Technology teachers need a small robot that follows a black line on the classroom floor. Pupils of 11 to 14 use it to learn how light, current and motion are linked. They must be able to trace the whole path from floor to wheel with a meter, so it is analog, with no programmed part. It has two separately driven wheels and should look like a small vehicle.

Schools own the robots in sets, lend them out lesson by lesson and pay for the repairs. A technician with hand tools and a small bench press must be able to replace worn drive parts. The robots run in dry, dusty rooms on smooth floors, over tape edges and floor joints. Between lessons they stand in storage trays.

The maker is a small firm that makes wooden and plastic teaching kits. Its router cuts one face of a sheet per setup, and its small moulded bores vary by ±0.05 mm. Its other vehicles use module 0.5 gears on 2.5 mm shafts, and the drive parts should be interchangeable with theirs.

| Need | Target or limit |
|---|---|
| Yearly volume | 1,500 |
| Tray space, length × width × height | 200 × 200 × 65 mm |
| Mass with cells | 450 g at most |
| Supply | 6 V from common dry cells, 3 W rated |
| Speed on a level floor | at least 0.12 m/s |
| Line | black tape 18 mm wide on white, bends of 150 mm radius |
| Step in the floor | 1 mm |
| Hand on the rear of the body during a cell change | 10 N downward |
| Cell change | by hand, no tools |
| Jammed wheel with power on | no damage to motor or wiring |
| Cost to make | 30 euros |

**Design reasoning**

**What the floor and the hand ask for**

At the 450 g limit the robot weighs 4.4 N. I aim for three quarters of that on the driven wheels, or 1.65 N each. A 52 mm wheel meets a 1 mm step 7.1 mm ahead of its axle, so climbing takes 1.65 × 7.1 = 12 N mm per wheel. That is the driving load case.

The 10 N hand acts 89 mm behind the axle. With a third support 123 mm back, that support takes 10 × 89/123 = 7.2 N, plus about 1 N of weight. If the support swings aside, its share rises towards 10 N before the body tips onto a fixed foot. I size the rear support for 10 N and each driven wheel for 5 N.

**Three points on the floor**

Two driven wheels and a trailing castor always touch the floor. A fixed rear wheel would scrape sideways in bends, and a plain skid would catch on tape edges.

The track is 160 mm. With one wheel stopped, the robot turns on an 80 mm radius, inside the 150 mm asked for. In that turn the castor must swing atan(82/80) + asin(41/115) = 67°. It has 90° each way, limited by two horns on the arm that meet a steel pin.

With the castor hard aside, its wheel stands only 82 mm back, 7 mm short of the hand, and the body would tip. A fixed foot 134 mm back, behind the castor's swing, catches it after 2 mm; one driven wheel may then lift by 3 mm, or by about 5 mm with the castor 60° aside. The foot takes at most 10 × 89/134 = 6.6 N, plus about 1 N of weight. With the castor hard aside, a 1 mm step under one driven wheel lowers the foot by up to 0.85 mm, and a step under the foot itself takes 1 mm more, so it hangs 2 mm up.

The foot is 6 mm plywood on edge, glued to the lower deck and to the side of the battery bed. Where it leaves the bed, its 8 mm high bar sees 7.6 × 46/64 = 5.5 MPa.

**Fitting the battery under 65 mm**

Four AA cells give 6 V. In a two-by-two holder they stand 31 mm high. The motors' tops are 39 mm above the floor, so a holder above them would reach 70 mm. It therefore lies lengthwise between the motors, with 1.3 mm free on each side. The top deck then ends at 56 mm.

The body is two 3 mm plywood decks, joined by two pine posts and a pine front block. A moulded shell would need a large tool for only 1,500 bodies a year. Routed plywood needs none, and this should be the main saving towards the 30 euros. All countersinks of a deck lie on one face, so one setup cuts it. Two openings lighten the lower deck.

**Turning 4,700 rpm into a slow crawl**

An all-spur train with 4:1 pairs needs four stages to pass 64:1. A worm does 12:1 in one stage and lets the motor lie lengthwise. A 12-tooth pinion follows, then a 22-tooth wheel moulded with a 10-tooth pinion, then a 40-tooth output gear: 12 × 22/12 × 4 = 88:1.

The motor gives 1.1 N mm at 0.25 A. At an estimated quarter efficiency the wheel gets 1.1 × 88 × 0.25 = 24 N mm, twice the step load. Without the middle pair it would get 13 N mm, which leaves almost no margin. The estimated 53 rpm at the wheel gives π × 52 × 53/60 = 144 mm/s.

Acetal runs against nylon at every mesh. The gears are module 0.5 on 2.5 mm steel shafts, as in the maker's other vehicles. But the worm pinion, compound gear and wheels are bored for 2 mm seats and do not fit plain 2.5 mm shafts, so interchange is missed there until seats and bores change. The collars that hold the shafts are 12-tooth pinions; whether they and the output gear can be shared depends on the maker's tooth profiles, still to be compared.

**One gear case for both sides**

The case is a single piece of 1.21 mm galvanised steel, stamped and folded, with two plates at a pitch of 15 mm. One set of dies serves both sides because both cases are of the same hand. The price is a right axle of 78 mm against 61 mm on the left, and a battery 7.2 mm off centre.

The shafts run greased in 2.6 mm holes drilled through both plates after folding. At the 450 g limit the most loaded hole carries about 7.7 N in normal running on 2.5 × 1.21 mm, or 2.5 MPa. At a shaft speed of 0.05 m/s or less, ball bearings would add cost and little else. Wear by dust in the open holes and gears is not shown; a running test must decide whether the case needs a cover.

The right wheel's middle hangs 54.6 mm outside its plate. At 5 N the axle sees 5 × 54.6/1.53 = 178 MPa. The far plate is pushed down by this leverage, so a heel on it stands on the deck.

**Holding plastic on steel**

Collars with 2.4 mm bores grip plain 2.5 mm rod, which allows for the ±0.05 mm moulding spread. The two smaller gears sit on shaft ends turned down to 2 mm and knurled, against a shoulder. ABS cracks under lasting stretch, so the wheel hub has a 1.97 mm bore and holds by a deeper knurl. At its smallest, 1.92 mm, it still stretches by 4%, too much for ABS, so the bore must be reamed to 2 mm or the rim's plastic changed.

Each wheel is a moulded ABS rim, a stretched-on rubber tyre and a chromed trim. The trim is there for the vehicle look.

**A castor in thin wood**

The arm is plywood, 6 mm thick and thinned to 4 mm at the eye so that the pivot nut clears the floor by 3.4 mm. Wood creeps, so a preloaded joint would loosen. A sleeve nut instead stops steel on steel against the pivot bolt's flange, and the eye is bedded in epoxy between two 13 mm flanges.

The 2.5 mm journal sees 10 × 41/1.534 = 267 MPa. It turns in an acetal bush 9.8 mm long, pressed through the lower deck and the pine battery bed above it.

**Reading the line**

Two light-dependent resistors stand 26 mm apart and 3.4 mm above the floor. The gap between their bodies is 20.9 mm, so an 18 mm line fits with 1.4 mm to spare on each side. When one sees black, its own motor slows or stops and the other wheel swings the robot back. Each channel is a sensor, a trimmer, a resistor, a Darlington transistor and a diode across the motor, all through-hole on one board that pupils can probe.

A jammed motor would draw 0.53 A. A protector built into each motor trips by 0.5 A, and a 1.1 A resettable fuse guards the leads beyond it against a short.

**Leads and cell changes**

The motor leads end in keyed plugs, which reach their sockets on the board's back through 9 mm holes in the front block. The battery leads run outboard of the right gears and are tied to the right post, so a pull on the snap never reaches solder.

To change cells, the user pulls off the snap, presses a spring hook and slides the holder out at the rear.

**Building and repairing it**

The bed, bush, stop pin and catch go on the lower deck first, then the rear foot. Gears are pressed onto their shafts at the bench, with the shaft's far end on the anvil, and the three shafts enter the case together. The motor slides in slots, and a 0.05 mm paper strip sets the worm's mesh. Wheels follow, then each gearbox is bolted down as a unit.

Posts, block, castor, board and battery come next, and the top deck last. For repairs, three screws lift the top deck, the motors unplug, and two bolts free each gearbox. The battery leads cross over the right axle, so on that side the board is unscrewed first. The castor comes off as a unit once its clip is slid out from the rear. How worn gears and collars are pressed off without bending the case is still to be worked out.

**Check against the brief**

- Tray space: met, 173 × 178 × 56 mm.
- Mass: met on estimate. The design figure is 320 g, but a sum piece by piece comes nearer 370 g, so it must be weighed.
- Supply: met, 6 V × 0.5 A = 3 W.
- Speed: 0.144 m/s estimated with fresh cells, to be tested. Only 4.8 − 0.15 × 9 = 3.45 V turns the motor, so it is missed once the four cells together lose 0.6 V; a faster motor or lower ratio is needed.
- Line and bends: the geometry allows them; following is to be tested. There is no lamp, so the trimmers need resetting when the room light changes.
- 1 mm step: to be tested. The estimated torque is twice the need, and the lowest point apart from the wheels, the collar on the trailing axle, is about 1.8 mm up.
- 10 N hand: met on paper, with 267 of about 500 MPa in the pivot and 5.5 of about 30 MPa in the foot. With the castor trailing, the castor carries it; with the castor well aside, the body leans on the rear foot, which takes at most 6.6 + 1 = 7.6 N. The foot is to be tested at every castor angle, under the hand and over the 1 mm step.
- Cell change: met, no tools.
- Jammed wheel: missed once the cells are used; protected on paper with fresh ones, by only 0.03 A; to be tested, also with weak cells. Once used cells lower the current by 6%, the trip is no longer sure, so before release each motor needs a protector that trips by the current it is measured to bear stalled for good. This may cost climbing torque.
- Cost and volume: not costed; parts, labour and tooling at 1,500 a year must be priced. Plywood decks, one gear case and plain bearings serve it.

Weak spots remain. There is no slip clutch and the worm does not turn backwards, so an estimated 6 N at the tyre of a stopped wheel harms the output gear. The right axle bends at about 14 N on its wheel (14 × 54.6/1.53 = 500 MPa). The robot must be carried, not pushed or leant on. Whether schools can ensure that is an open question to the buyer; if not, it needs a slip clutch and a better supported right axle. The light sensors are cadmium sulphide, which EU rules keep out of electrical goods like this one, so as it stands the robot misses them. Before release the robot needs cadmium-free sensors, with trimmers and resistors chosen to suit, and the line test must be run with those. The model does not have these changes yet, nor those needed to the bores, seats and wheel speed: it still has the old motor protectors and the cadmium sulphide sensors.

design.py (build123d, millimetres) builds the pieces and their assembly, and ends with product, the parts list, where each made piece names the folder of its shop programs. Its other words: bodies: what moves as one, the first standing still; joins: how the copies of a body hold; joints: a tree, each at 0 in the pose drawn; after: joints that move first; holds_by: the pair that keeps a setting, or hand, or load; loose: taken away before the rest moves; flexible: thin and springy; stops: copies that meet at the end of a range; couples: gears, screws, belts and cables; rolls: how it runs on the floor; cables: drawn only; order: each copy with the way it comes from, and how far; show: about six seconds of the product at work; comes_out: pulls right out; along: threaded on before the wire is fixed; in_place: wound, tied or threaded where it sits; limbs: a latch, tab or flap that bends as part of its piece; yearly: how many are made in a year; spec: the ratings, loads, sizes and flows of such a product; drives: what moves each axis; tolerances: datums, sizes and fits that matter, by piece. Part 1 of 2:

FILE: design.py
"""Analog line follower: two worm-geared drive wheels and a trailing castor on a round plywood body.

The drive axle lies on y = 0, the front is toward -y, and +x is the robot's left.
"""
import math

from build123d import *


# Plywood and timber body
PLY = 3
DECK_D = 124
DECK_Y = 29
DECK_FRONT = -10
DECK_Z = 10
POST_W, POST_L, POST_H = 12, 15, 40
POST_X, POST_Y = 54.3, 36.2
BLOCK_W, BLOCK_T = 37, 8
TONGUE_W, TONGUE_PLAY = 20, 0.2  # the block is housed on a tongue of the lower deck
RELIEF_D = 3.4  # router reliefs at the tongue's root
DECK_RIM, OPENING_Y, OPENING_R, BED_LAND = 7, 40, 4, 3  # two openings under the motors lighten the lower deck
OPENING_X = 45  # they end inboard of the posts
PLUG_HOLE_D = 9  # the motor plugs reach the board through the block
WOOD_D, WOOD_HEAD_D = 2.5, 5
DECK_SCREW_L, BOARD_SCREW_L = 16, 10
WOOD_CLEAR_D, WOOD_PILOT_D, PILOT_DEPTH = 2.7, 1.7, 14.5
HEAD_SINK = 0.3
SINK_D = WOOD_HEAD_D + 2 * HEAD_SINK
FLOOR_Z = DECK_Z + PLY
TOP_Z = FLOOR_Z + POST_H
BLOCK_H = POST_H + PLY
BLOCK_Y = DECK_FRONT - BLOCK_T / 2
DECK_SCREWS = [(POST_X, POST_Y), (-POST_X, POST_Y), (0, BLOCK_Y)]

# Drive wheel, along its axis from the tyre's inner edge
WHEEL_D, WHEEL_W = 52, 18
TRACK = 160
WHEEL_TURNS = (19, 41)
TYRE_T, SIDEWALL_T, CROWN = 2.4, 1.5, 0.5
SHOULDER_R, EDGE_R, BEAD_R = 2.2, 1.3, 0.8
TREAD_COUNT, TREAD_DEPTH, GROOVE_W = 44, 0.5, 0.55
RING_GROOVES = (8, 9.6)
TREAD_SWEEP, TREAD_START, TREAD_KNEE = 10, 1.7, 5.8
SIPE_W, SIPE_SWEEP, SIPE_START, SIPE_END = 0.4, 5, 3.8, 7
RIM_WALL, RIM_STRETCH, DRAFT = 1.3, 0.45, 0.7
RIM_INSIDE_R, RIB_ROOT_R = 0.65, 0.35  # the rim's walls turn their corners at an even thickness
WEB_Z = 11
HUB_D, HUB_OUT = 6, 5
HUB_MOUTH_D, HUB_GUIDE_D, GRIP_Z = 2.8, 2.56, 4  # the axle's shoulder stops on a step in the bore
HUB_BORE, WHEEL_KNURL_D = 1.97, 2.1  # the ABS hub is hardly stretched, and holds by the axle's deeper knurl
RIB_T, RIB_TIP_T, RIB_Z, RIB_SCALLOP = 1.35, 1.05, 1.5, 4.5
SPOKE_PAIRS = 5
WINDOW_IN, WINDOW_OUT, WINDOW_R, ARM_W = 5.5, 16.5, 1, 3.2
TRIM_D, TRIM_LIP, TRIM_PLAY, TRIM_BEVEL = 35, 1.2, 0.12, 0.3
TRIM_TOP, TRIM_PARTING, TRIM_STEP_Z, TRIM_STEP = 17.8, 17.2, 14.6, 0.4
SPOKE_Z, SPOKE_TIP_R, SPOKE_TAPER = 13.1, 16.7, 4
SPOKE_ANGLES = (10.5, 16.5)
FORK_R, FORK_BLEND, VALLEY_R, VALLEY_BLEND = 7, 0.6, 6.4, 1.7
DISC_D, DISC_BORE = 19, 13
CAP_D, CAP_H, DISH_Z = 5.8, 0.8, 14.4
DISH = [(7, 14.8), (12, 16), (17.5, 16.3)]
CAP_SEAM_W, CAP_SEAM_DEPTH = 0.5, 0.3
DIMPLE_D, DIMPLE_R, DIMPLE_DEPTH, BOLT_HEAD_D = 2, 5.3, 0.4, 1.1
PEG_D, PEG_L, PEG_R, PEG_LEAD = 1.3, 2.2, 8, 0.25  # the recess centres the trim; its five pegs clock it, and have 0.3 of play for the glue in bosses on the rim's ribs
PEG_HOLE_D, PEG_HOLE_DEPTH, PEG_BOSS_L = 1.6, 3, 2.7
AXLE_Z = WHEEL_D / 2
WHEEL_X = (TRACK - WHEEL_W) / 2
RIM_R = WHEEL_D / 2 - TYRE_T + RIM_STRETCH
RIM_TOP = WHEEL_W - SIDEWALL_T
RIM_OUTSIDE_R = RIM_INSIDE_R + RIM_WALL
SEAT_Z = WEB_Z + RIM_WALL
SLOPE = math.tan(math.radians(DRAFT))

# Gears, module 0.5, and their 2.5 mm shafts
MODULE, PRESSURE_ANGLE, BACKLASH = 0.5, 20, 0.1
SHIFT = 0.3  # profile shift: plus on the pinions, minus on the output gear
OUTPUT_TEETH, COLLAR_TEETH = 40, 12
LAY_PINION_TEETH, LAY_WHEEL_TEETH, WORM_PINION_TEETH = 10, 22, 12
GEAR_W, GEAR_GAP, TOOTH_LEAD = 2, 1.1, 0.4
GEAR_HUB_D, OUTPUT_HUB_IN, OUTPUT_HUB_OUT = 5, 2.6, 0.8
GEAR_L, WORM_PINION_W, WORM_PINION_HUB_D = 11.7, 9, 4.6  # compound gear and worm pinion are of one length
COLLAR_L = 5
WORM_PITCH_D, WORM_L, WORM_BACKLASH = 5, 8, 0.08
SHAFT_D, GRIP_BORE, LEAD_IN = 2.5, 2.4, 0.3  # collars grip the plain rod by 0.1; under the output gear it is knurled to 2.54
GRIP_BAND = 0.05  # that bore is moulded to plus or minus this
SEAT_D, SEAT_BORE, SEAT_SLIP = 2, 1.9, 2.1  # shaft ends are turned down to a shoulder, so they pass the bearings freely; under a gear they are knurled to 2.04
SHOULDER_LEAD = 0.1  # an axle's shoulder is chamfered, so that it does not shave the collar or gear that is pressed over it
RUN_BORE = 2.6
LEFT_AXLE_L = 61
WASHER_D, WASHER_T, END_FLOAT = 5, 0.5, 0.2  # the float is that on each side of the case
KNURL_X = -2.5  # the output gear's knurl ends here, clear of the bearing and of the long axle's greatest bending
LAY_DROP = 23
OUTPUT_L = OUTPUT_HUB_IN + GEAR_W + OUTPUT_HUB_OUT
GEAR_GRIP = GEAR_L - GEAR_GAP - GEAR_W - OUTPUT_HUB_OUT
WORM_LEAD = math.pi * MODULE
WHEEL_SEAT_L = WEB_Z - GRIP_Z
AXLE_END = WHEEL_X + WEB_Z

# Gear case: x from the inner plate's gear side, y from the axle, z from the underside of the foot
CASE_T, CASE_BEND_R = 1.21, 1.2
CASE_X = (31.4, -25.4)  # both cases are of one hand
CASE_FRONT, CASE_REAR, CASE_H = -4, 27.2, 27.5
FOOT_W, PLATE_PITCH, PLATE_LIFT = 22, 15, 2.5
HEEL_FRONT, HEEL_REAR = 7, 13  # the outer plate stands on the deck here, and so bears the long axle's leverage
WALL_GAP, NOTCH_DEPTH, CORNER_R = 1.5, 2, 0.8
FITTED_HOLE_D, CASE_BOLT_L = 3.1, 12  # the M3 bolts fit foot and deck closely, and square the axle within half a degree
CASE_BOLTS = [(-18.3, -0.5), (-18.3, 21)]
WIDE_WASHER_D, WIDE_WASHER_T = 9, 0.8
NUT_AF, NUT_H = 5.5, 2.4
SPARE_FOOT_HOLE = (-5.5, -0.5)
SPARE_HOLES = [(2, 22.8), (11, 17.8)]
MOTOR_X = -10.2  # a 3 mm driver passes the gears to both motor screws
BOSS_SLOT_W, MOTOR_SCREW_SLOT_W, MESH_ADJUST = 6.3, 2.2, 0.4  # the motor slides up or down in slots to set the worm's mesh
OUTPUT_AT = Vector(0, AXLE_Z - FLOOR_Z)
LAY_AT = OUTPUT_AT + Vector(MODULE * (OUTPUT_TEETH + LAY_PINION_TEETH) / 2, 0).rotate(Axis.Z, -LAY_DROP)
PINION_AT = LAY_AT + Vector(MODULE * ((LAY_WHEEL_TEETH + WORM_PINION_TEETH) / 2 + SHIFT), 0)
MOTOR_Z = PINION_AT.Y + (MODULE * WORM_PINION_TEETH + WORM_PITCH_D) / 2 + SHIFT * MODULE
SHAFT_HOLES = [(p.X, p.Y) for p in (OUTPUT_AT, LAY_AT, PINION_AT)]
DECK_BOLTS = [(case_x + x, y) for case_x in CASE_X for x, y in CASE_BOLTS]
HUB_X = -END_FLOAT - WASHER_T
COLLAR_X = PLATE_PITCH + CASE_T + END_FLOAT
# Gear and collar end flush with their shaft, so a flat press stops on the steel and leaves the float
GEAR_SHAFT_L = GEAR_L - HUB_X + COLLAR_X + COLLAR_L
RIGHT_AXLE_L = AXLE_END + CASE_X[1] + COLLAR_X + COLLAR_L

# Flat-sided can motor, size 260
MOTOR_D, MOTOR_FLATS, MOTOR_L, MOTOR_TURN = 24.2, 18.3, 26.9, 45
MOTOR_BOSS_D, MOTOR_BOSS_L, MOTOR_EDGE_R = 6.2, 1.8, 1
MOTOR_CAP_L, MOTOR_TAIL_D, MOTOR_TAIL_L = 4.5, 8, 2.4
MOTOR_SHAFT_D, MOTOR_SHAFT_L, MOTOR_SHAFT_OUT, MOTOR_BUSH_D = 2, 42, 11.5, 2.06
MOTOR_SCREW_D, MOTOR_SCREW_R, MOTOR_SCREW_L = 2, 6.2, 3
MOTOR_THREAD_L, MOTOR_SCREW_ROOM = 2, 2.5  # the can takes 2 mm of screw at most, short of its windings
MOTOR_TAG_R, MOTOR_TAG_T, MOTOR_TAG_W, MOTOR_TAG_L = 7, 0.4, 2, 3
MOTOR_Y = CASE_REAR + CASE_T
WORM_Y = MOTOR_Y - MOTOR_SHAFT_OUT  # the worm ends flush with the shaft
WORM_AHEAD = PINION_AT.X - WORM_Y

# Trailing castor
TAIL_D, TAIL_W, TAIL_EDGE_R = 11, 4.6, 1.5
TAIL_HUB_R, TAIL_RIM_R, TAIL_CORE_DEPTH = 2.6, 3.8, 2.8  # cored from the far side
TAIL_Y, TAIL_BORE = 123, 2.7  # the wheel spins on an axle that is fast in the arm
ARM_SIDE, ARM_END, ARM_X, ARM_Z = 6, 5.5, 6, 2.4  # the arm stands aside so that its wheel runs on the centre line
TAIL_HOLE_D, TAIL_AXLE_L, TAIL_STUB = 2.55, 20.5, 2.5
CLIP_GROOVE_D, CLIP_D, CLIP_T, CLIP_PLAY, CLIP_LAND = 1.9, 4.5, 0.5, 0.1, 0.8  # E-clip DIN 6799 1.9
TAIL_GROOVE_X = -TAIL_W / 2 - END_FLOAT - CLIP_T - CLIP_PLAY
TAIL_COLLAR_X = ARM_X + ARM_SIDE / 2
TAIL_AXLE_X = TAIL_COLLAR_X + COLLAR_L + TAIL_STUB - TAIL_AXLE_L

# Castor pivot on the centre line: the arm's plywood eye is bedded in epoxy between the wide flanges of a bolt and a sleeve nut, and needs no preload.
# The bolt's plain journal runs greased in a long acetal bush
PIVOT_Y, SWIVEL = 82, 90
EYE_R, EYE_T, EYE_W, EYE_BLEND = 7, 4, 24, 1.7  # the eye is thinned from below, so that its nut clears all that the sensors clear
HORN_L, NECK_START, RAMP_START, RAMP_END = 4, 16, 8, 24
SLEEVE_D, PIVOT_HOLE_D, GLUE_LINE = 5, 5.1, 0.2
PIVOT_THREAD_D, PIVOT_PITCH, PIVOT_RUN_OUT = 3, 0.5, 1.3
SLEEVE_MOUTH_D, SLEEVE_MOUTH_L = 3.1, 1.7  # the nut passes over the end of the bolt's thread
FLANGE_AF, FLANGE_D, FLANGE_T, THRUST_D, THRUST_T = 13, 14, 0.8, 4, 0.2
BUSH_SEAT_D, BUSH_D, BUSH_BORE, BUSH_FLANGE_D, BUSH_L, PIVOT_FLOAT = 5, 5.06, 2.6, 8, 9.2, 0.1  # the bush's seat is knurled to bite the wood, and its bore has room to close when pressed in
BUSH_PROUD = 1  # over the floor of the clip's pocket; ply, glue line and milled bed together take up 0.8 of it at most
STOP_D, STOP_L, STOP_HOLE_D, STOP_AHEAD = 3, 14, 2.9, 9.5  # the eye's two horns meet this pin
TRAIL = TAIL_Y - PIVOT_Y
ARM_TOP = ARM_Z + ARM_SIDE
BUSH_FLANGE_T = DECK_Z - ARM_TOP - FLANGE_T - THRUST_T
BUSH_TOP = DECK_Z + BUSH_L
POCKET_FLOOR = BUSH_TOP - BUSH_PROUD
SLEEVE_L = EYE_T + GLUE_LINE
STUB_L = SLEEVE_L + FLANGE_T
PIVOT_GROOVE = BUSH_TOP + PIVOT_FLOAT - ARM_TOP
PIVOT_TOP = PIVOT_GROOVE + CLIP_T + CLIP_PLAY + CLIP_LAND
STOP_Y = PIVOT_Y - STOP_AHEAD

# Circuit board: x across, y up from its lower edge, z out of the component side
BOARD_W, BOARD_H, BOARD_T = 39, 44, 1.6
BOARD_Z = 4
SPACER_D, SPACER_L = 5, 2  # room for the solder joints
BOARD_SCREWS = [(12.9, 20), (-14.5, 11.2)]
BOARD_HOLE_D = 3.2
TRANSISTORS = [(5.3, 34), (-7.4, 34)]
TRANSISTOR_PITCH, TRANSISTOR_BEND = 5, 45
TRIMPOTS = [(2.6, 8.8), (-5.4, 8.8)]
TRIMPOT_LEGS = [(2.5, -2.5), (0, 2.5), (-2.5, -2.5)]
LDRS = [(13, 6.6), (-13, 6.6)]
LDR_PITCH = 6.4
DIODES, DIODE_PITCH = [(9.4, 41.3), (-9.8, 41.3)], 12.7
RESISTORS, RESISTOR_PITCH = [(5.4, 21.8), (-6.8, 21.8)], 15.24
MOTOR_PADS, MOTOR_PAD_PITCH = [(10, 38.7), (-10, 38.7)], 2.54  # keyed sockets on the copper side
PLUS_PAD, MINUS_PAD = (-17.5, 21.6), (-2.5, 19)
SWITCH_Y, LUG_PITCH, SWITCH_TRAVEL = 30, 4.6, 3.5
LEAD_HOLE_D, WIDE_HOLE_D, LEAD_TAIL = 0.8, 1.1, 1
BOARD_Y = DECK_FRONT - BLOCK_T - SPACER_L
BLOCK_PILOTS = [(x, BOARD_Z + y - DECK_Z) for x, y in BOARD_SCREWS]
BLOCK_PLUG_HOLES = [(x, BOARD_Z + y - DECK_Z) for x, y in MOTOR_PADS]

# Holder for four AA cells (IEC LR6): with its snap pulled off it slides out at the rear, free of any lead, and the cells come out sideways
HOLDER_W, HOLDER_H, HOLDER_L, HOLDER_END = 30, 31, 58, 1.5
HOLDER_X, HOLDER_Y, HEADROOM, HOLDER_TRAVEL = -7.2, 30, 0.8, 62
CELL_D, CELL_L, CELL_X, CELL_Y = 14.3, 50.3, 7.75, 7.3
HOLDER_R, HOLDER_LIP, HOLDER_LIP_REACH, CELL_PLAY = 6, 0.35, 2.5, 0.1
STUD_D, STUD_H, SPRING_D = 5, 0.7, 8
HOLDER_Z = TOP_Z - HEADROOM - HOLDER_H / 2
CELL_BAYS = [(CELL_X, CELL_Y, 1), (CELL_X, -CELL_Y, -1), (-CELL_X, CELL_Y, -1), (-CELL_X, -CELL_Y, 1)]

# Polarised snap on the holder's rear end, with the stud and socket of a 9 V battery (IEC 60086-2, 6LR61); its leads are moulded into its cap
SNAP_PITCH, SNAP_STUD_D, SNAP_SOCKET_D, SNAP_H, SNAP_GAP, SNAP_PULL = 12.7, 5.7, 8.2, 3, 0.5, 4
SNAP_GRIP, SNAP_SLIT_W = 0.06, 0.6  # the socket's four petals spring over the stud by this much
SNAP_L, SNAP_W, SNAP_T, SNAP_NECK_L, SNAP_NECK_W = 26, 13, 4, 3, 5

# A cable tie grips the battery leads on the right post, outboard of the gears; the fuse lies below it, so no pull reaches its legs
LEAD_D, LEAD_BEND_R, LEAD_SQUEEZE = 1.5, 4.8, 0.2
TIE_Z, TIE_W, TIE_T, TIE_HEAD_W, TIE_HEAD_H = 45.5, 2.5, 1, 4.5, 3.5
FUSE_W, FUSE_H, FUSE_T = 8, 9, 2.5  # radial PTC in the plus lead
FUSE_PITCH, FUSE_LEG, FUSE_WIRE_D, FUSE_DROP = 5.1, 3, 0.5, 2.2
GRIP_R = (LEAD_D - LEAD_SQUEEZE) / 2
# From the post's middle: the red leads to and from the fuse on its inner face, and the black lead on its rear face
GRIPS = [(POST_W / 2 + GRIP_R, FUSE_PITCH / 2), (POST_W / 2 + GRIP_R, -FUSE_PITCH / 2), (POST_W / 2 - LEAD_BEND_R, POST_L / 2 + GRIP_R)]

# Battery bed: a trough on the lower deck that guides the holder and carries the castor's bush; x and y from the holder's front end
BED_W, BED_T, TROUGH_W, BED_CORNER_R = 31.5, 11, 23.4, 2.5
CLIP_POCKET_W = 6
TROUGH_Z = HOLDER_Z - HOLDER_H / 2 - FLOOR_Z
BED_PIVOT, BED_STOP = (-HOLDER_X, PIVOT_Y - HOLDER_Y), (-HOLDER_X, STOP_Y - HOLDER_Y)

# Rear foot: plywood on edge beside the bed; it passes over the castor's swing, and its leg catches the body when the castor stands aside
REAR_FOOT_T, REAR_FOOT_H, REAR_FOOT_R, REAR_FOOT_GAP = 6, 8, 2, 2  # the gap to the floor lets it pass a 1 mm step at every castor angle
REAR_FOOT_Y, REAR_LEG_Y, REAR_LEG_L = 62, 131, 6

# Holder catch: a spring strip in the bed, with a stop in front and a hook behind that 4.5 N on its thumb ramp presses down
CATCH_W, CATCH_T, CATCH_BEND_R, CATCH_PLAY, CATCH_TIP_R = 7, 0.61, 2.5, 0.3, 2
CATCH_X, CATCH_Z, CATCH_SCREW_Y, CATCH_ROOT = -3, 5.5, 14, 22
CATCH_STOP_H, CATCH_HOOK_H, CATCH_RAMP_L, CATCH_RAMP_ANGLE, CATCH_PRESS = 7, 4.7, 10, 30, 8
CATCH_SCREW_D, CATCH_SCREW_L, CATCH_HOLE_D = 2.2, 6.5, 2.4
CATCH_SLOT_W = CATCH_W + 2 * CATCH_PLAY
CATCH_SCREW_AT = (HOLDER_X + CATCH_X, HOLDER_Y + CATCH_SCREW_Y)

UP = (Align.CENTER, Align.CENTER, Align.MIN)
DOWN = (Align.CENTER, Align.CENTER, Align.MAX)


def polar(radius, degrees):
    return Vector(radius, 0).rotate(Axis.Z, degrees)


def section(*corners):
    """A half section (radius, height), ready to revolve about Z."""
    with BuildSketch(Plane.XZ) as half:
        with BuildLine():
            Polyline(*corners, close=True)
        make_face()
    return half.sketch


def shaft_bore(d, length):
    """A bore with a lead-in at its upper mouth, where the shaft enters."""
    r = d / 2
    return section((0, 0), (r, 0), (r, length - LEAD_IN), (r + LEAD_IN / 2, length), (0, length))


# ---------------------------------------------------------------- body

def lower_deck_outline():
    with BuildSketch() as openings:
        with Locations((0, DECK_Y)):
            Circle(DECK_D / 2 - DECK_RIM)
        with Locations((0, OPENING_Y)):
            Rectangle(2 * OPENING_X, DECK_D, align=(Align.CENTER, Align.MIN), mode=Mode.INTERSECT)
        with Locations((HOLDER_X, OPENING_Y)):
            Rectangle(BED_W + 2 * BED_LAND, DECK_D, mode=Mode.SUBTRACT)
        fillet(openings.vertices(), OPENING_R)
    with BuildSketch() as outline:
        with Locations((0, DECK_Y)):
            Circle(DECK_D / 2)
        with Locations((0, DECK_FRONT)):
            Rectangle(DECK_D, DECK_D, align=(Align.CENTER, Align.MAX), mode=Mode.SUBTRACT)
            Rectangle(TONGUE_W, BLOCK_T, align=(Align.CENTER, Align.MAX))
            with GridLocations(TONGUE_W + RELIEF_D, 0, 2, 1):
                Circle(RELIEF_D / 2, mode=Mode.SUBTRACT)
        add(openings.sketch, mode=Mode.SUBTRACT)
    return outline.sketch


def make_lower_deck():
    with BuildPart() as deck:
        extrude(lower_deck_outline(), PLY)
        with Locations(*[Location((x, y, 0), (180, 0, 0)) for x, y in DECK_SCREWS]):
            CounterSinkHole(WOOD_CLEAR_D / 2, SINK_D / 2, counter_sink_angle=90)
        with Locations(*DECK_BOLTS):
            Hole(FITTED_HOLE_D / 2)
        for place, d in (((0, PIVOT_Y), BUSH_SEAT_D), ((0, STOP_Y), STOP_HOLE_D), (CATCH_SCREW_AT, WOOD_PILOT_D)):
            with Locations(place):
                Hole(d / 2)
    return deck.part


def make_top_deck():
    with BuildPart() as deck:
        with Locations((0, DECK_Y)):
            Cylinder(DECK_D / 2, PLY, align=UP)
        with Locations(*[(x, y, PLY) for x, y in DECK_SCREWS]):
            CounterSinkHole(WOOD_CLEAR_D / 2, SINK_D / 2, counter_sink_angle=90)
    return deck.part


def make_post():
    with BuildPart() as post:
        Box(POST_W, POST_L, POST_H, align=UP)
        with Locations((0, 0, 0), (0, 0, POST_H)):
            Hole(WOOD_PILOT_D / 2, PILOT_DEPTH)
    return post.part


def make_front_block():
    with BuildPart() as block:
        Box(BLOCK_W, BLOCK_T, BLOCK_H, align=UP)
        Box(TONGUE_W + TONGUE_PLAY, BLOCK_T, PLY, align=UP, mode=Mode.SUBTRACT)
        with Locations((0, 0, PLY), (0, 0, BLOCK_H)):
            Hole(WOOD_PILOT_D / 2, PILOT_DEPTH)
        with Locations(Plane.XZ):
            with Locations(*BLOCK_PILOTS):
                Hole(WOOD_PILOT_D / 2)
            with Locations(*BLOCK_PLUG_HOLES):
                Hole(PLUG_HOLE_D / 2)
    return block.part


# ---------------------------------------------------------------- gearbox

def motor_screw_holes():
    """The two screws in the motor wall, as (x, z) of the case."""
    return [Vector(MOTOR_X, MOTOR_Z) + polar(MOTOR_SCREW_R, MOTOR_TURN + turn) for turn in (0, 180)]


def make_gear_case():
    t, r = CASE_T, CASE_BEND_R
    with BuildPart() as case:
        # Foot and inner plate
        with BuildSketch(Plane.XZ.offset(-CASE_FRONT)) as angle:
            Polygon((-FOOT_W, 0), (t, 0), (t, CASE_H), (0, CASE_H), (0, t), (-FOOT_W, t), align=None)
            fillet(angle.vertices().sort_by_distance((t, 0))[0], r + t)
            fillet(angle.vertices().sort_by_distance((0, t))[0], r)
        extrude(amount=-(CASE_REAR - r - CASE_FRONT))
        # Rear web and outer plate
        with BuildSketch(Plane.XY.offset(PLATE_LIFT)) as channel:
            Polygon((0, CASE_FRONT), (t, CASE_FRONT), (t, CASE_REAR), (PLATE_PITCH, CASE_REAR), (PLATE_PITCH, CASE_FRONT),
                    (PLATE_PITCH + t, CASE_FRONT), (PLATE_PITCH + t, MOTOR_Y), (0, MOTOR_Y), align=None)
            fillet(channel.vertices().group_by(Axis.Y)[-1], r + t)
            fillet(channel.vertices().filter_by(lambda v: abs(v.Y - CASE_REAR) < 0.01), r)
        extrude(amount=CASE_H - PLATE_LIFT)
        with Locations((PLATE_PITCH, HEEL_FRONT, 0)):
            Box(t, HEEL_REAR - HEEL_FRONT, PLATE_LIFT, align=Align.MIN)
        # Motor wall, folded up from the foot
        with BuildSketch(Plane.YZ.offset(-FOOT_W)) as wall:
            Polygon((0, 0), (MOTOR_Y, 0), (MOTOR_Y, CASE_H), (CASE_REAR, CASE_H), (CASE_REAR, t), (0, t), align=None)
            fillet(wall.vertices().sort_by_distance((MOTOR_Y, 0))[0], r + t)
            fillet(wall.vertices().sort_by_distance((CASE_REAR, t))[0], r)
        extrude(amount=FOOT_W - WALL_GAP)
        # Relief where the three bends meet
        with Locations((-WALL_GAP, CASE_REAR - NOTCH_DEPTH, 0)):
            Box(2 * WALL_GAP + t, NOTCH_DEPTH, PLATE_LIFT, align=Align.MIN, mode=Mode.SUBTRACT)
        corners = [(t / 2, CASE_FRONT, CASE_H), (PLATE_PITCH + t / 2, CASE_FRONT, CASE_H), (PLATE_PITCH + t / 2, CASE_FRONT, PLATE_LIFT),
                   (-FOOT_W, CASE_FRONT, t / 2), (-FOOT_W, CASE_REAR + t / 2, CASE_H), (-WALL_GAP, CASE_REAR + t / 2, CASE_H)]
        fillet([case.edges().sort_by_distance(corner)[0] for corner in corners], CORNER_R)
        with BuildSketch(Plane.YZ):
            with Locations(*SHAFT_HOLES, *SPARE_HOLES):
                Circle(RUN_BORE / 2)
        extrude(amount=PLATE_PITCH + t, mode=Mode.SUBTRACT)
        with BuildSketch():
            with Locations(*CASE_BOLTS, SPARE_FOOT_HOLE):
                Circle(FITTED_HOLE_D / 2)
        extrude(amount=t, mode=Mode.SUBTRACT)
        with BuildSketch(Plane.XZ.offset(-MOTOR_Y)):
            with Locations((MOTOR_X, MOTOR_Z)):
                SlotCenterToCenter(2 * MESH_ADJUST, BOSS_SLOT_W, rotation=90)
            with Locations(*motor_screw_holes()):
                SlotCenterToCenter(2 * MESH_ADJUST, MOTOR_SCREW_SLOT_W, rotation=90)
        extrude(amount=t, mode=Mode.SUBTRACT)
    return case.part


def spur_teeth(count, shift):
    """An involute spur outline with rounded roots and a tooth on +X."""
    alpha = math.radians(PRESSURE_ANGLE)
    pitch = MODULE * count / 2
    base, tip, root = pitch * math.cos(alpha), pitch + MODULE * (1 + shift), pitch - MODULE * (1.25 - shift)
    thickness = MODULE * (math.pi / 2 + 2 * shift * math.tan(alpha)) - BACKLASH / 2

    def flank(radius, tooth, side):
        roll = math.acos(min(base / radius, 1))
        half = thickness / (2 * pitch) + math.tan(alpha) - alpha - math.tan(roll) + roll
        return polar(radius, 360 * tooth / count + side * math.degrees(half))

    blend = root + MODULE / 4
    foot = max(base, blend)
    middle = (foot + tip) / 2
    with BuildSketch() as outline:
        with BuildLine():
            for tooth in range(count):
                for side in (-1, 1):
                    ThreePointArc(*[flank(radius, tooth, side) for radius in (foot, middle, tip)])
                    if foot > blend:
                        Line(flank(blend, tooth, side), flank(foot, tooth, side))
                Line(flank(tip, tooth, -1), flank(tip, tooth, 1))
                ThreePointArc(flank(blend, tooth, 1), polar(root, 360 * (tooth + 0.5) / count), flank(blend, tooth + 1, -1))
        make_face()
    return outline.sketch


def tooth_lead(count, z):
    """The chamfer on a pinion's leading tooth ends, which slide into mesh."""
    tip = MODULE * (count / 2 + 1 + SHIFT)
    return section((tip - TOOTH_LEAD, z), (tip + TOOTH_LEAD, z - 2 * TOOTH_LEAD), (tip + TOOTH_LEAD, z))


def seat_bore():
    """It grips the knurl at its outer end and then opens in a taper, so the thin wall under the 10 teeth is not stretched; its inner face meets the shaft's shoulder."""
    grip, slip = SEAT_BORE / 2, SEAT_SLIP / 2
    return section((0, 0), (grip, 0), (grip, GEAR_GRIP - GEAR_W / 2), (SEAT_D / 2, GEAR_GRIP), (slip, GEAR_L), (0, GEAR_L))


def make_output_gear():
    with BuildPart() as gear:
        Cylinder(GEAR_HUB_D / 2, OUTPUT_L, align=UP)
        extrude(Plane.XY.offset(OUTPUT_HUB_IN) * spur_teeth(OUTPUT_TEETH, -SHIFT), GEAR_W, dir=(0, 0, 1))
        revolve(shaft_bore(GRIP_BORE, OUTPUT_L), mode=Mode.SUBTRACT)
    return gear.part


def make_compound_gear():
    wheel = Plane.XY.offset(GEAR_GRIP - GEAR_W)
    with BuildPart() as gear:
        with BuildSketch():
            Circle(GEAR_HUB_D / 2)
        extrude(amount=GEAR_GRIP - GEAR_W, taper=-DRAFT)
        extrude(wheel * spur_teeth(LAY_WHEEL_TEETH, 0), GEAR_W, dir=(0, 0, 1))
        extrude(wheel * spur_teeth(LAY_PINION_TEETH, SHIFT), GEAR_L - GEAR_GRIP + GEAR_W, dir=(0, 0, 1))
        revolve(tooth_lead(LAY_PINION_TEETH, GEAR_L), mode=Mode.SUBTRACT)
        revolve(seat_bore(), mode=Mode.SUBTRACT)
    return gear.part


def make_worm_pinion():
    with BuildPart() as pinion:
        extrude(spur_teeth(WORM_PINION_TEETH, SHIFT), WORM_PINION_W, dir=(0, 0, 1))
        revolve(tooth_lead(WORM_PINION_TEETH, WORM_PINION_W), mode=Mode.SUBTRACT)
        with BuildSketch(Plane.XY.offset(WORM_PINION_W)):
            Circle(WORM_PINION_HUB_D / 2)
        extrude(amount=GEAR_L - WORM_PINION_W, taper=DRAFT)
        revolve(seat_bore(), mode=Mode.SUBTRACT)
    return pinion.part


def make_collar_pinion():
    with BuildPart() as pinion:
        extrude(spur_teeth(COLLAR_TEETH, SHIFT), COLLAR_L, dir=(0, 0, 1))
        revolve(shaft_bore(GRIP_BORE, COLLAR_L), mode=Mode.SUBTRACT)
    return pinion.part


def worm_groove():
    """One right-hand turn of the worm's groove, starting on +X at z = 0."""
    pitch, flank = WORM_PITCH_D / 2, math.tan(math.radians(PRESSURE_ANGLE))
    root, over = pitch - 1.25 * MODULE, pitch + 1.1 * MODULE
    half = [(WORM_LEAD / 2 + WORM_BACKLASH) / 2 + (radius - pitch) * flank for radius in (root, over)]
    with BuildPart() as groove:
        with BuildLine() as path:
            Helix(WORM_LEAD, WORM_LEAD, pitch)
        sweep(section((root, -half[0]), (over, -half[1]), (over, half[1]), (root, half[0])), path.line, is_frenet=True)
    return groove.part


def make_worm():
    groove = worm_groove()
    with BuildPart() as worm:
        Cylinder(WORM_PITCH_D / 2 + MODULE, WORM_L, align=UP)
        for turn in range(-3, 4):
            with Locations((0, 0, WORM_AHEAD + turn * WORM_LEAD)):
                add(groove, mode=Mode.SUBTRACT)
        revolve(shaft_bore(SEAT_BORE, WORM_L), mode=Mode.SUBTRACT)
    return worm.part


def seated_shaft(length, seat, lead=0):
    """Cold-drawn 2.5 mm rod, one end turned down to a shouldered seat for a gear or a wheel."""
    with BuildPart() as shaft:
        Cylinder(SEAT_D / 2, seat, align=UP)
        with Locations((0, 0, seat)):
            Cylinder(SHAFT_D / 2, length - seat, align=UP)
        ends = shaft.edges().filter_by(GeomType.CIRCLE).sort_by(Axis.Z)
        chamfer([ends[0], ends[-1]], LEAD_IN)
        if lead:
            chamfer(shaft.edges().filter_by(GeomType.CIRCLE).filter_by_position(Axis.Z, seat, seat).sort_by(SortBy.RADIUS)[-1], lead)
    return shaft.part


def make_gear_shaft():
    return seated_shaft(GEAR_SHAFT_L, GEAR_L)


def make_left_axle():
    return seated_shaft(LEFT_AXLE_L, WHEEL_SEAT_L, SHOULDER_LEAD)


def make_right_axle():
    return seated_shaft(RIGHT_AXLE_L, WHEEL_SEAT_L, SHOULDER_LEAD)


def motor_outline():
    with BuildSketch() as outline:
        Circle(MOTOR_D / 2)
        Rectangle(MOTOR_D, MOTOR_FLATS, mode=Mode.INTERSECT)
    return outline.sketch


def make_motor():
    with BuildPart() as motor:
        extrude(motor_outline(), MOTOR_CAP_L - MOTOR_L)
        fillet(motor.edges().group_by(Axis.Z)[-1], MOTOR_EDGE_R)
        Cylinder(MOTOR_BOSS_D / 2, MOTOR_BOSS_L, align=UP)
        Hole(MOTOR_BUSH_D / 2)
        with PolarLocations(MOTOR_SCREW_R, 2):
            Hole(MOTOR_SCREW_D / 2, MOTOR_SCREW_ROOM)
    return motor.part


def make_motor_end_cap():
    """Carries the brushes, their stall protector, two solder tags and the rear bush."""
    with BuildPart() as cap:
        extrude(Plane.XY.offset(-MOTOR_L) * motor_outline(), MOTOR_CAP_L)
        with Locations((0, 0, -MOTOR_L)):
            Cylinder(MOTOR_TAIL_D / 2, MOTOR_TAIL_L, align=DOWN)
            with PolarLocations(MOTOR_TAG_R, 2):
                Box(MOTOR_TAG_T, MOTOR_TAG_W, MOTOR_TAG_L, align=DOWN)
            Hole(MOTOR_BUSH_D / 2)
    return cap.part


def make_motor_rotor():
    with BuildPart() as rotor:
        with Locations((0, 0, MOTOR_SHAFT_OUT)):
            Cylinder(MOTOR_SHAFT_D / 2, MOTOR_SHAFT_L, align=DOWN)
        chamfer(rotor.edges().filter_by(GeomType.CIRCLE), LEAD_IN)
    return rotor.part


# ---------------------------------------------------------------- drive wheel

def tyre_section(under):
    """The tyre's half section, its running face `under` below the tread."""
    edge, bore = WHEEL_D / 2 - CROWN - under, WHEEL_D / 2 - TYRE_T
    top, lip = WHEEL_W - under, TRIM_D / 2 + TRIM_PLAY
    with BuildSketch(Plane.XZ) as half:
        with BuildLine():
            Polyline((edge, top), (lip, top), (lip, RIM_TOP), (bore, RIM_TOP), (bore, 0), (edge, 0))
            ThreePointArc((edge, 0), (edge + CROWN, WHEEL_W / 2), (edge, top))
        make_face()
        for corner, radius in (((edge, top), SHOULDER_R - under), ((edge, 0), EDGE_R - under), ((bore, RIM_TOP), BEAD_R)):
            fillet(half.vertices().sort_by_distance(corner)[0], radius)
    return half.sketch


def tread_grooves():
    """One pair of swept grooves, each of which ends as a notch in its shoulder, and the sipes that cross them."""
    middle, inner = sum(RING_GROOVES) / 2, WHEEL_D / 2 - CROWN - SHOULDER_R
    slant = GROOVE_W * math.hypot(1, TREAD_SWEEP / (TREAD_KNEE - TREAD_START))
    sipe = SIPE_W * math.hypot(1, SIPE_SWEEP / (SIPE_END - SIPE_START))
    with BuildPart() as grooves:
        with BuildSketch(Plane.YZ.offset(inner)):
            for side in (-1, 1):
                start, knee, edge = middle + side * TREAD_START, middle + side * TREAD_KNEE, (WHEEL_W + side * (WHEEL_W + 2)) / 2
                with BuildLine():
                    Polyline((-TREAD_SWEEP, start), (slant - TREAD_SWEEP, start), (GROOVE_W, knee - side * GROOVE_W / 2),
                             (GROOVE_W, edge), (0, edge), (0, knee), close=True)
                make_face()
                with BuildLine():
                    Polyline((0, middle + side * SIPE_START), (-SIPE_SWEEP, middle + side * SIPE_END),
                             (-SIPE_SWEEP - sipe, middle + side * SIPE_END), (-sipe, middle + side * SIPE_START), close=True)
                make_face()
        extrude(amount=2 * SHOULDER_R, dir=(1, 0, 0))
        revolve(tyre_section(TREAD_DEPTH), mode=Mode.SUBTRACT)
        with Locations((0, 0, RIM_TOP + TREAD_DEPTH / 2)):
            Cylinder(WHEEL_D / 2 - TYRE_T + TREAD_DEPTH, 2 * WHEEL_W, align=DOWN, mode=Mode.SUBTRACT)
    return grooves.part


def make_tyre():
    grooves = tread_grooves()
    floor, shoulder = WHEEL_D / 2 - TREAD_DEPTH, WHEEL_D / 2 - CROWN - SHOULDER_R - GROOVE_W
    with BuildPart() as tyre:
        revolve(tyre_section(0))
        with BuildSketch(Plane.XZ):
            with Locations(*[(floor, z) for z in RING_GROOVES]):
                Rectangle(TYRE_T, GROOVE_W, align=(Align.MIN, Align.CENTER))
            with Locations((shoulder, WHEEL_W)):
                Rectangle(GROOVE_W, TREAD_DEPTH)
        revolve(mode=Mode.SUBTRACT)
        with PolarLocations(0, TREAD_COUNT):
            add(grooves, mode=Mode.SUBTRACT)
    return tyre.part


def seat_radius(z):
    """The rim's recess for the trim, which opens outward with the mould's draft."""
    return TRIM_D / 2 + TRIM_PLAY - (TRIM_PARTING - z) * SLOPE


def make_rim():
    drum, roof, hub = RIM_R - RIM_WALL, RIM_TOP - RIM_WALL, HUB_D / 2
    rib_start, rib_end, rib_top = hub - RIM_WALL / 2, drum + RIM_WALL / 3, RIM_TOP - RIM_WALL / 2
    with BuildPart() as rim:
        # Scalloped ribs from the hub to the drum
        for pair in range(SPOKE_PAIRS):
            with BuildSketch(Plane.YZ.rotated((0, 0, 360 * pair / SPOKE_PAIRS)).offset(rib_start)):
                Polygon((-RIB_TIP_T / 2, RIB_Z), (RIB_TIP_T / 2, RIB_Z), (RIB_T / 2, rib_top), (-RIB_T / 2, rib_top), align=None)
            extrude(amount=rib_end - rib_start)
        with BuildSketch(Plane.XZ):
            with BuildLine():
                ThreePointArc((hub + 1, RIB_Z), ((hub + drum) / 2, RIB_Z + RIB_SCALLOP), (drum - 1, RIB_Z))
                Line((drum - 1, RIB_Z), (hub + 1, RIB_Z))
            make_face()
        revolve(mode=Mode.SUBTRACT)
        # Drum, face, web and hub, blended into each other and into the ribs
        hub_root, web_edge, shoulder = (hub + (WEB_Z + HUB_OUT) * SLOPE, WEB_Z), (seat_radius(WEB_Z) + RIM_WALL, WEB_Z), (RIM_R - RIM_TOP * SLOPE, RIM_TOP)
        channel = [(seat_radius(roof) + RIM_WALL, roof), (drum - roof * SLOPE, roof)]
        with BuildSketch(Plane.XZ) as half:
            Polygon((0, -HUB_OUT), (hub, -HUB_OUT), hub_root, web_edge, *channel, (drum, 0), (RIM_R, 0), shoulder, (0, RIM_TOP), align=None)
            for corners, radius in (([hub_root, *channel], RIM_INSIDE_R), ([web_edge, shoulder], RIM_OUTSIDE_R)):
                fillet([half.vertices().sort_by_distance(corner)[0] for corner in corners], radius)
        revolve()
        fillet(rim.edges(Select.NEW), RIB_ROOT_R)
        # Recess for the trim; the tyre's lip covers its rounded mouth
        floor, mouth = (seat_radius(SEAT_Z), SEAT_Z), (seat_radius(RIM_TOP), RIM_TOP)
        with BuildSketch(Plane.XZ) as recess:
            Polygon((0, SEAT_Z), floor, mouth, (RIM_R, RIM_TOP), (RIM_R, WHEEL_W), (0, WHEEL_W), align=None)
            for corner, radius in ((floor, RIM_INSIDE_R), (mouth, RIM_OUTSIDE_R)):
                fillet(recess.vertices().sort_by_distance(corner)[0], radius)
        revolve(mode=Mode.SUBTRACT)
        # Windows between the ribs
        with BuildSketch(Plane.XY.offset(WEB_Z)) as windows:
            Circle(WINDOW_OUT)
            Circle(WINDOW_IN, mode=Mode.SUBTRACT)
            with PolarLocations(WINDOW_OUT / 2 + 1, SPOKE_PAIRS):
                Rectangle(WINDOW_OUT, ARM_W, mode=Mode.SUBTRACT)
            fillet(windows.vertices(), WINDOW_R)
        extrude(amount=RIM_WALL, mode=Mode.SUBTRACT)
        # Bosses for the trim's pegs
        with BuildSketch(Plane.XY.offset(WEB_Z)):
            with PolarLocations(PEG_R, SPOKE_PAIRS):
                Circle(ARM_W / 2 - 0.1)
        extrude(amount=-PEG_BOSS_L)
        with Locations((0, 0, SEAT_Z)):
            with PolarLocations(PEG_R, SPOKE_PAIRS):
                CounterSinkHole(PEG_HOLE_D / 2, PEG_HOLE_D / 2 + PEG_LEAD, PEG_HOLE_DEPTH, 90)
        # The bore guides the axle in through a long taper, stops its shoulder on a step, and grips its seat under the web
        revolve(section((0, -HUB_OUT), (HUB_MOUTH_D / 2 + LEAD_IN, -HUB_OUT), (HUB_MOUTH_D / 2, LEAD_IN - HUB_OUT), (HUB_GUIDE_D / 2, GRIP_Z), (SEAT_SLIP / 2, GRIP_Z),
                        (HUB_BORE / 2, GRIP_Z + LEAD_IN), (HUB_BORE / 2, SEAT_Z), (0, SEAT_Z)), mode=Mode.SUBTRACT)
    return rim.part


def spoke_star():
    """Five forked spokes."""
    step, (near, far) = 360 / SPOKE_PAIRS, SPOKE_ANGLES
    fork = [(VALLEY_R, -step / 2), (SPOKE_TIP_R, -far), (SPOKE_TIP_R, -near), (FORK_R, 0), (SPOKE_TIP_R, near), (SPOKE_TIP_R, far)]
    with BuildSketch(Plane.XY.offset(SPOKE_Z)) as star:
        Polygon(*[polar(radius, angle + pair * step) for pair in range(SPOKE_PAIRS) for radius, angle in fork], align=None)
        for radius, blend in ((VALLEY_R, VALLEY_BLEND), (FORK_R, FORK_BLEND)):
            fillet(star.vertices().filter_by(lambda v: abs(math.hypot(v.X, v.Y) - radius) < 0.01), blend)
    return star.sketch


def make_wheel_trim():
    outer, inner = TRIM_D / 2, TRIM_D / 2 - TRIM_LIP
    with BuildPart() as trim:
        extrude(spoke_star(), TRIM_PARTING - SPOKE_Z, taper=SPOKE_TAPER)
        # The spokes' dished face, the centre cap with the seam round it, and five bolt heads in their dimples
        with BuildSketch(Plane.XZ):
            with BuildLine():
                RadiusArc((0, DISH_Z + CAP_H), (CAP_D / 2, DISH_Z), (CAP_D**2 / 4 + CAP_H**2) / (2 * CAP_H))
                Line((CAP_D / 2, DISH_Z), DISH[0])
                ThreePointArc(*DISH)
                Polyline(DISH[-1], (outer, WHEEL_W), (0, WHEEL_W), (0, DISH_Z + CAP_H))
            make_face()
            with Locations((CAP_D / 2, DISH_Z)):
                Rectangle(CAP_SEAM_W, 2 * CAP_SEAM_DEPTH, align=(Align.MIN, Align.CENTER))
        revolve(mode=Mode.SUBTRACT)
        with Locations((0, 0, DISH_Z - DIMPLE_DEPTH)):
            with PolarLocations(DIMPLE_R, SPOKE_PAIRS):
                Cylinder(DIMPLE_D / 2, 2 * DIMPLE_DEPTH, align=UP, mode=Mode.SUBTRACT)
                Cone(BOLT_HEAD_D / 2, BOLT_HEAD_D / 3, DIMPLE_DEPTH, align=UP)
        # Stepped outer ring, and the disc behind the spokes that seats on the rim's web
        step = inner - (TRIM_PARTING - TRIM_STEP_Z) * math.tan(math.radians(SPOKE_TAPER))
        revolve(section((step - TRIM_STEP, SPOKE_Z), (seat_radius(SPOKE_Z) - TRIM_PLAY, SPOKE_Z), (outer, TRIM_PARTING), (outer - TRIM_BEVEL, TRIM_TOP),
                        (inner + TRIM_BEVEL, TRIM_TOP), (inner, TRIM_PARTING), (step, TRIM_STEP_Z), (step - TRIM_STEP, TRIM_STEP_Z - TRIM_STEP)))
        with BuildSketch(Plane.XY.offset(SEAT_Z)):
            Circle(DISC_D / 2)
            Circle(DISC_BORE / 2, mode=Mode.SUBTRACT)
        extrude(amount=RIM_WALL)
        with Locations((0, 0, SEAT_Z)):
            with PolarLocations(PEG_R, SPOKE_PAIRS):
                Cylinder(PEG_D / 2, PEG_L, align=DOWN)
        chamfer(trim.edges().group_by(Axis.Z)[0], PEG_LEAD)
    return trim.part


# ---------------------------------------------------------------- trailing castor

def arm_outline():
    """The bar, and at its front the eye with a horn on each side; the origin is the pivot."""
    horn, inner, outer, end = STOP_D / 2, ARM_X - ARM_SIDE / 2, ARM_X + ARM_SIDE / 2, TRAIL + ARM_END
    with BuildSketch() as outline:
        Polygon((-EYE_W / 2, horn), (EYE_W / 2, horn), (EYE_W / 2, horn + HORN_L), (outer, NECK_START), (outer, end), (inner, end),
                (inner, RAMP_END), (-EYE_W / 2, horn + HORN_L), align=None)
        Circle(EYE_R)
        fillet(outline.vertices().filter_by(lambda v: abs(math.hypot(v.X, v.Y) - EYE_R) < 0.01 and abs(v.Y - horn) < 0.01), EYE_BLEND)
        fillet([outline.vertices().sort_by_distance(corner)[0] for corner in ((outer, NECK_START), (inner, RAMP_END))], EYE_R)
    return outline.sketch


def make_trailing_arm():
    eye = ARM_SIDE - EYE_T
    with BuildPart() as arm:
        extrude(arm_outline(), ARM_SIDE, dir=(0, 0, 1))
        # The eye's raised underside, and the ramp down to the bar
        with BuildSketch(Plane.YZ):
            Polygon((-EYE_R, 0), (RAMP_END, 0), (RAMP_START, eye), (-EYE_R, eye), align=None)
        extrude(amount=EYE_W, both=True, mode=Mode.SUBTRACT)
        Hole(PIVOT_HOLE_D / 2)
        with Locations(Plane.YZ):
            with Locations((TRAIL, TAIL_D / 2 - ARM_Z)):
                Hole(TAIL_HOLE_D / 2)
    return arm.part


def clip_groove(z):
    """The half section of an E-clip's groove in the 2.5 mm rod, from z upward."""
    floor, top = CLIP_GROOVE_D / 2, z + CLIP_T + CLIP_PLAY
    return section((floor, z), (SHAFT_D, z), (SHAFT_D, top), (floor, top))


def flange_outline():
    """Hexagon bar with its corners turned off, for a 13 mm spanner."""
    with BuildSketch() as outline:
        RegularPolygon(FLANGE_AF / 2, 6, major_radius=False)
        Circle(FLANGE_D / 2, mode=Mode.INTERSECT)
    return outline.sketch


def make_pivot_bolt():
    """The flange bears on the arm at z = 0; only the small step on it rubs on the bush."""
    with BuildPart() as bolt:
        extrude(flange_outline(), FLANGE_T, dir=(0, 0, 1))
        Cylinder(PIVOT_THREAD_D / 2, STUB_L, align=DOWN)
        for d, top in ((THRUST_D, FLANGE_T + THRUST_T), (SHAFT_D, PIVOT_TOP)):
            Cylinder(d / 2, top, align=UP)
        ends = bolt.edges().filter_by(GeomType.CIRCLE).sort_by(Axis.Z)
        chamfer([ends[0], ends[-1]], LEAD_IN)
        revolve(clip_groove(PIVOT_GROOVE), mode=Mode.SUBTRACT)
    return bolt.part

def make_pivot_nut():
    """Its sleeve passes up through the eye and stops on the bolt's flange at z = 0."""
    with BuildPart() as nut:
        Cylinder(SLEEVE_D / 2, SLEEVE_L, align=DOWN)
        chamfer(nut.edges().group_by(Axis.Z)[-1], LEAD_IN)
        extrude(Plane.XY.offset(-STUB_L) * flange_outline(), FLANGE_T, dir=(0, 0, 1))
        CounterBoreHole(PIVOT_THREAD_D / 2, SLEEVE_MOUTH_D / 2, SLEEVE_MOUTH_L)
    return nut.part


def make_pivot_bush():
    """Its flange bears under the lower deck at z = 0."""
    with BuildPart() as bush:
        Cylinder(BUSH_D / 2, BUSH_L, align=UP)
        chamfer(bush.edges().group_by(Axis.Z)[-1], LEAD_IN)
        Cylinder(BUSH_FLANGE_D / 2, BUSH_FLANGE_T, align=DOWN)
        with Locations(Location((0, 0, -BUSH_FLANGE_T), (180, 0, 0))):
            CounterSinkHole(BUSH_BORE / 2, (BUSH_BORE + LEAD_IN) / 2, counter_sink_angle=90)
    return bush.part


def make_trailing_axle():
    with BuildPart() as axle:
        Cylinder(SHAFT_D / 2, TAIL_AXLE_L, align=UP)
        chamfer(axle.edges().filter_by(GeomType.CIRCLE), LEAD_IN)
        revolve(clip_groove(TAIL_GROOVE_X - TAIL_AXLE_X), mode=Mode.SUBTRACT)
    return axle.part


def make_trailing_wheel():
    with BuildPart() as wheel:
        Cylinder(TAIL_D / 2, TAIL_W, align=UP)
        fillet(wheel.edges().filter_by(GeomType.CIRCLE), TAIL_EDGE_R)
        revolve(section((TAIL_HUB_R, 0), (TAIL_RIM_R, 0), (TAIL_RIM_R - 0.1, TAIL_CORE_DEPTH), (TAIL_HUB_R + 0.1, TAIL_CORE_DEPTH)), mode=Mode.SUBTRACT)
        with Locations(Location((0, 0, 0), (180, 0, 0))):
            CounterSinkHole(TAIL_BORE / 2, (TAIL_BORE + LEAD_IN) / 2, counter_sink_angle=90)
    return wheel.part


# ---------------------------------------------------------------- circuit board and its parts

def spread(places, dx, dy=0):
    """The two holes of each two-lead part."""
    return [(x + side * dx / 2, y + side * dy / 2) for x, y in places for side in (-1, 1)]


def make_circuit_board():
    fine = spread(LDRS, LDR_PITCH) + spread(RESISTORS, 0, RESISTOR_PITCH)
    wide = (TRANSISTORS + spread(TRANSISTORS, 2 * TRANSISTOR_PITCH) + spread(DIODES, DIODE_PITCH) + spread(MOTOR_PADS, MOTOR_PAD_PITCH)
            + [(x + dx, y + dy) for x, y in TRIMPOTS for dx, dy in TRIMPOT_LEGS] + [PLUS_PAD, MINUS_PAD])
    with BuildPart() as board:
        with BuildSketch():
            Rectangle(BOARD_W, BOARD_H, align=(Align.CENTER, Align.MIN))
            for places, d in ((fine, LEAD_HOLE_D), (wide, WIDE_HOLE_D), (BOARD_SCREWS, BOARD_HOLE_D)):
                with Locations(*places):
                    Circle(d / 2, mode=Mode.SUBTRACT)
        extrude(amount=BOARD_T)
    return board.part


# JEDEC TO-220, along its leads from the knee where they are bent
TO220_W, TO220_BODY, TO220_L, TO220_HOLE_D = 10, 9, 15.3, 3.7
TO220_FRONT, TO220_BACK, TO220_TAB_T = 2, 2.5, 1.3
TO220_PITCH, TO220_KNEE, TO220_NECK, LEG_W, LEG_T = 2.54, 1.7, 4.3, 0.8, 0.5
LEG_SHOULDER_W, LEG_SHOULDER_L = 1.3, 2.4
TO220_PLANE = Plane((0, 0, TO220_KNEE), (1, 0, 0), Vector(0, 1, 0).rotate(Axis.X, TRANSISTOR_BEND))


def make_transistor_frame():
    with BuildPart() as frame:
        with Locations((0, 0, TO220_KNEE + LEG_T / 3)):
            with GridLocations(TRANSISTOR_PITCH, 0, 3, 1):
                Box(LEG_W, LEG_T, TO220_KNEE + BOARD_T + LEAD_TAIL, align=DOWN)
        with BuildSketch(TO220_PLANE):
            for leg in (-1, 0, 1):
                run = [(leg * TRANSISTOR_PITCH, 0), (leg * TO220_PITCH, -1.8), (leg * TO220_PITCH, -TO220_NECK - 2)]
                Polygon(*[(x - LEG_W / 2, y) for x, y in run], *[(x + LEG_W / 2, y) for x, y in run[::-1]], align=None)
                with Locations((leg * TO220_PITCH, -TO220_NECK)):
                    Rectangle(LEG_SHOULDER_W, LEG_SHOULDER_L, align=(Align.CENTER, Align.MIN))
        extrude(amount=LEG_T / 2, both=True)
        with Locations(TO220_PLANE * Pos(0, -TO220_NECK - 1, -TO220_BACK)):
            Box(TO220_W - 2, 2, TO220_BACK + LEG_T, align=(Align.CENTER, Align.MAX, Align.MIN))
        with BuildSketch(TO220_PLANE.offset(-TO220_BACK)):
            with Locations((0, -TO220_NECK - TO220_L)):
                Rectangle(TO220_W, TO220_L - TO220_BODY, align=(Align.CENTER, Align.MIN))
                Rectangle(TO220_W - 2, TO220_L - 2, align=(Align.CENTER, Align.MIN))
                with Locations((0, 2.8)):
                    Circle(TO220_HOLE_D / 2, mode=Mode.SUBTRACT)
        extrude(amount=TO220_TAB_T)
    return frame.part


def make_transistor_case():
    frame = make_transistor_frame()
    with BuildPart() as case:
        with Locations(TO220_PLANE * Pos(0, -TO220_NECK, -TO220_BACK)):
            Box(TO220_W, TO220_BODY, TO220_FRONT + TO220_BACK, align=(Align.CENTER, Align.MAX, Align.MIN))
        add(frame, mode=Mode.SUBTRACT)
    return case.part


# RM-065 trimmer
POT_W, POT_FOOT, POT_LIFT, POT_T = 7.2, 4, 1.8, 2.5
POT_ROTOR_D, POT_ROTOR_T, POT_STEM_D = 6.2, 1.6, 2


def make_trimpot_base():
    with BuildPart() as base:
        with BuildSketch(Plane.XY.offset(POT_LIFT)) as plan:
            Circle(POT_W / 2)
            Rectangle(POT_W, POT_FOOT, align=(Align.CENTER, Align.MAX))
            fillet(plan.vertices().group_by(Axis.Y)[0], 1)
            Circle(POT_STEM_D / 2 + 0.03, mode=Mode.SUBTRACT)
        extrude(amount=POT_T)
        with Locations(*[(x, y, POT_LIFT) for x, y in TRIMPOT_LEGS]):
            Box(LEG_W, LEG_T, POT_LIFT + BOARD_T + LEAD_TAIL, align=DOWN)
    return base.part


def make_trimpot_rotor():
    face = POT_LIFT + POT_T
    with BuildPart() as rotor:
        revolve(section((0, POT_LIFT - 0.5), (POT_STEM_D * 0.8, POT_LIFT - 0.5), (POT_STEM_D * 0.8, POT_LIFT), (POT_STEM_D / 2, POT_LIFT),
                        (POT_STEM_D / 2, face), (POT_ROTOR_D / 2, face), (POT_ROTOR_D / 2, face + POT_ROTOR_T), (0, face + POT_ROTOR_T)))
        fillet(rotor.edges().group_by(Axis.Z)[-1], 0.3)
        with BuildSketch(Plane.XY.offset(face + POT_ROTOR_T)):
            Rectangle(4.2, 0.8)
            Polygon((-1.1, 0), (1.1, 0), (0, 1.6), align=None)
            Rectangle(0.8, 1.5, align=(Align.CENTER, Align.MAX))
        extrude(amount=-1, mode=Mode.SUBTRACT)
        with Locations((0, 0.5 - POT_ROTOR_D / 2, face)):
            Box(POT_ROTOR_D, 1, POT_ROTOR_T, align=(Align.CENTER, Align.MAX, Align.MIN), mode=Mode.SUBTRACT)
    return rotor.part


# 5 mm cadmium sulphide cell on bent leads
LDR_D, LDR_FLATS, LDR_T, LDR_WIRE_D, LDR_LEADS = 5.1, 4.3, 2, 0.5, 3.4
LDR_OUT, LDR_DROP, LDR_EDGE_R = 3.2, 5.2, 0.5


def make_ldr():
    with BuildPart() as ldr:
        with BuildSketch(Plane.XZ.offset(LDR_DROP)):
            with Locations((0, LDR_OUT)):
                Circle(LDR_D / 2)
                Rectangle(LDR_D, LDR_FLATS, mode=Mode.INTERSECT)
        extrude(amount=LDR_T)
        fillet(ldr.edges().group_by(Axis.Y)[0], LDR_EDGE_R)
        for side in (-1, 1):
            pad, head = side * LDR_PITCH / 2, side * LDR_LEADS / 2
            with BuildLine() as lead:
                FilletPolyline((pad, 0, -BOARD_T - LEAD_TAIL), (pad, 0, LDR_OUT - 1.2), (head, -2, LDR_OUT), (head, -LDR_DROP - 1, LDR_OUT), radius=1)
            with BuildSketch(Plane.XY.offset(-BOARD_T - LEAD_TAIL)):
                with Locations((pad, 0)):
                    Circle(LDR_WIRE_D / 2)
            sweep(path=lead.line)
    return ldr.part


# Miniature DPDT slide switch, astride the board's edge: x from that edge, z from the board's middle
SWITCH_L, SWITCH_W, SWITCH_DEEP, SWITCH_SHEET = 15.2, 7, 6.6, 0.5
SWITCH_EARS, SWITCH_EAR_PITCH, SWITCH_BASE_T = 23, 19, 2
KNOB_SIDE, KNOB_OUT = 4, 6
LUG_W, LUG_L, LUG_T = 2.4, 4.2, 0.4


def make_switch_frame():
    inside = SWITCH_W - 2 * SWITCH_SHEET
    with BuildPart() as frame:
        with BuildSketch(Plane.YZ.offset(-SWITCH_DEEP)):
            RectangleRounded(SWITCH_EARS, SWITCH_W, 0.6)
            Rectangle(KNOB_SIDE + SWITCH_TRAVEL, KNOB_SIDE + 0.2, mode=Mode.SUBTRACT)
            with GridLocations(SWITCH_EAR_PITCH, 0, 2, 1):
                Circle(1.1, mode=Mode.SUBTRACT)
        extrude(amount=SWITCH_SHEET)
        for level in (inside / 2, -SWITCH_W / 2):
            with BuildSketch(Plane.XY.offset(level)):
                with Locations((-SWITCH_DEEP, 0)):
                    Rectangle(SWITCH_DEEP - SWITCH_BASE_T, SWITCH_L, align=(Align.MIN, Align.CENTER))
                    with GridLocations(0, SWITCH_L / 3, 1, 3):
                        Rectangle(SWITCH_DEEP - 0.1, 1.6, align=(Align.MIN, Align.CENTER))
            extrude(amount=SWITCH_SHEET)
    return frame.part


def make_switch_base():
    with BuildPart() as base:
        Box(SWITCH_BASE_T, SWITCH_L, SWITCH_W - 2 * SWITCH_SHEET, align=(Align.MAX, Align.CENTER, Align.CENTER))
        for level in (BOARD_T / 2, -BOARD_T / 2 - LUG_T):
            with BuildSketch(Plane.XY.offset(level)):
                with GridLocations(0, LUG_PITCH, 1, 3):
                    with Locations((LUG_L / 2 - 0.5, 0)):
                        SlotOverall(LUG_L + 1, LUG_W)
                    with Locations((LUG_L - LUG_W / 2 - 0.2, 0)):
                        Circle(0.55, mode=Mode.SUBTRACT)
            extrude(amount=LUG_T)
    return base.part
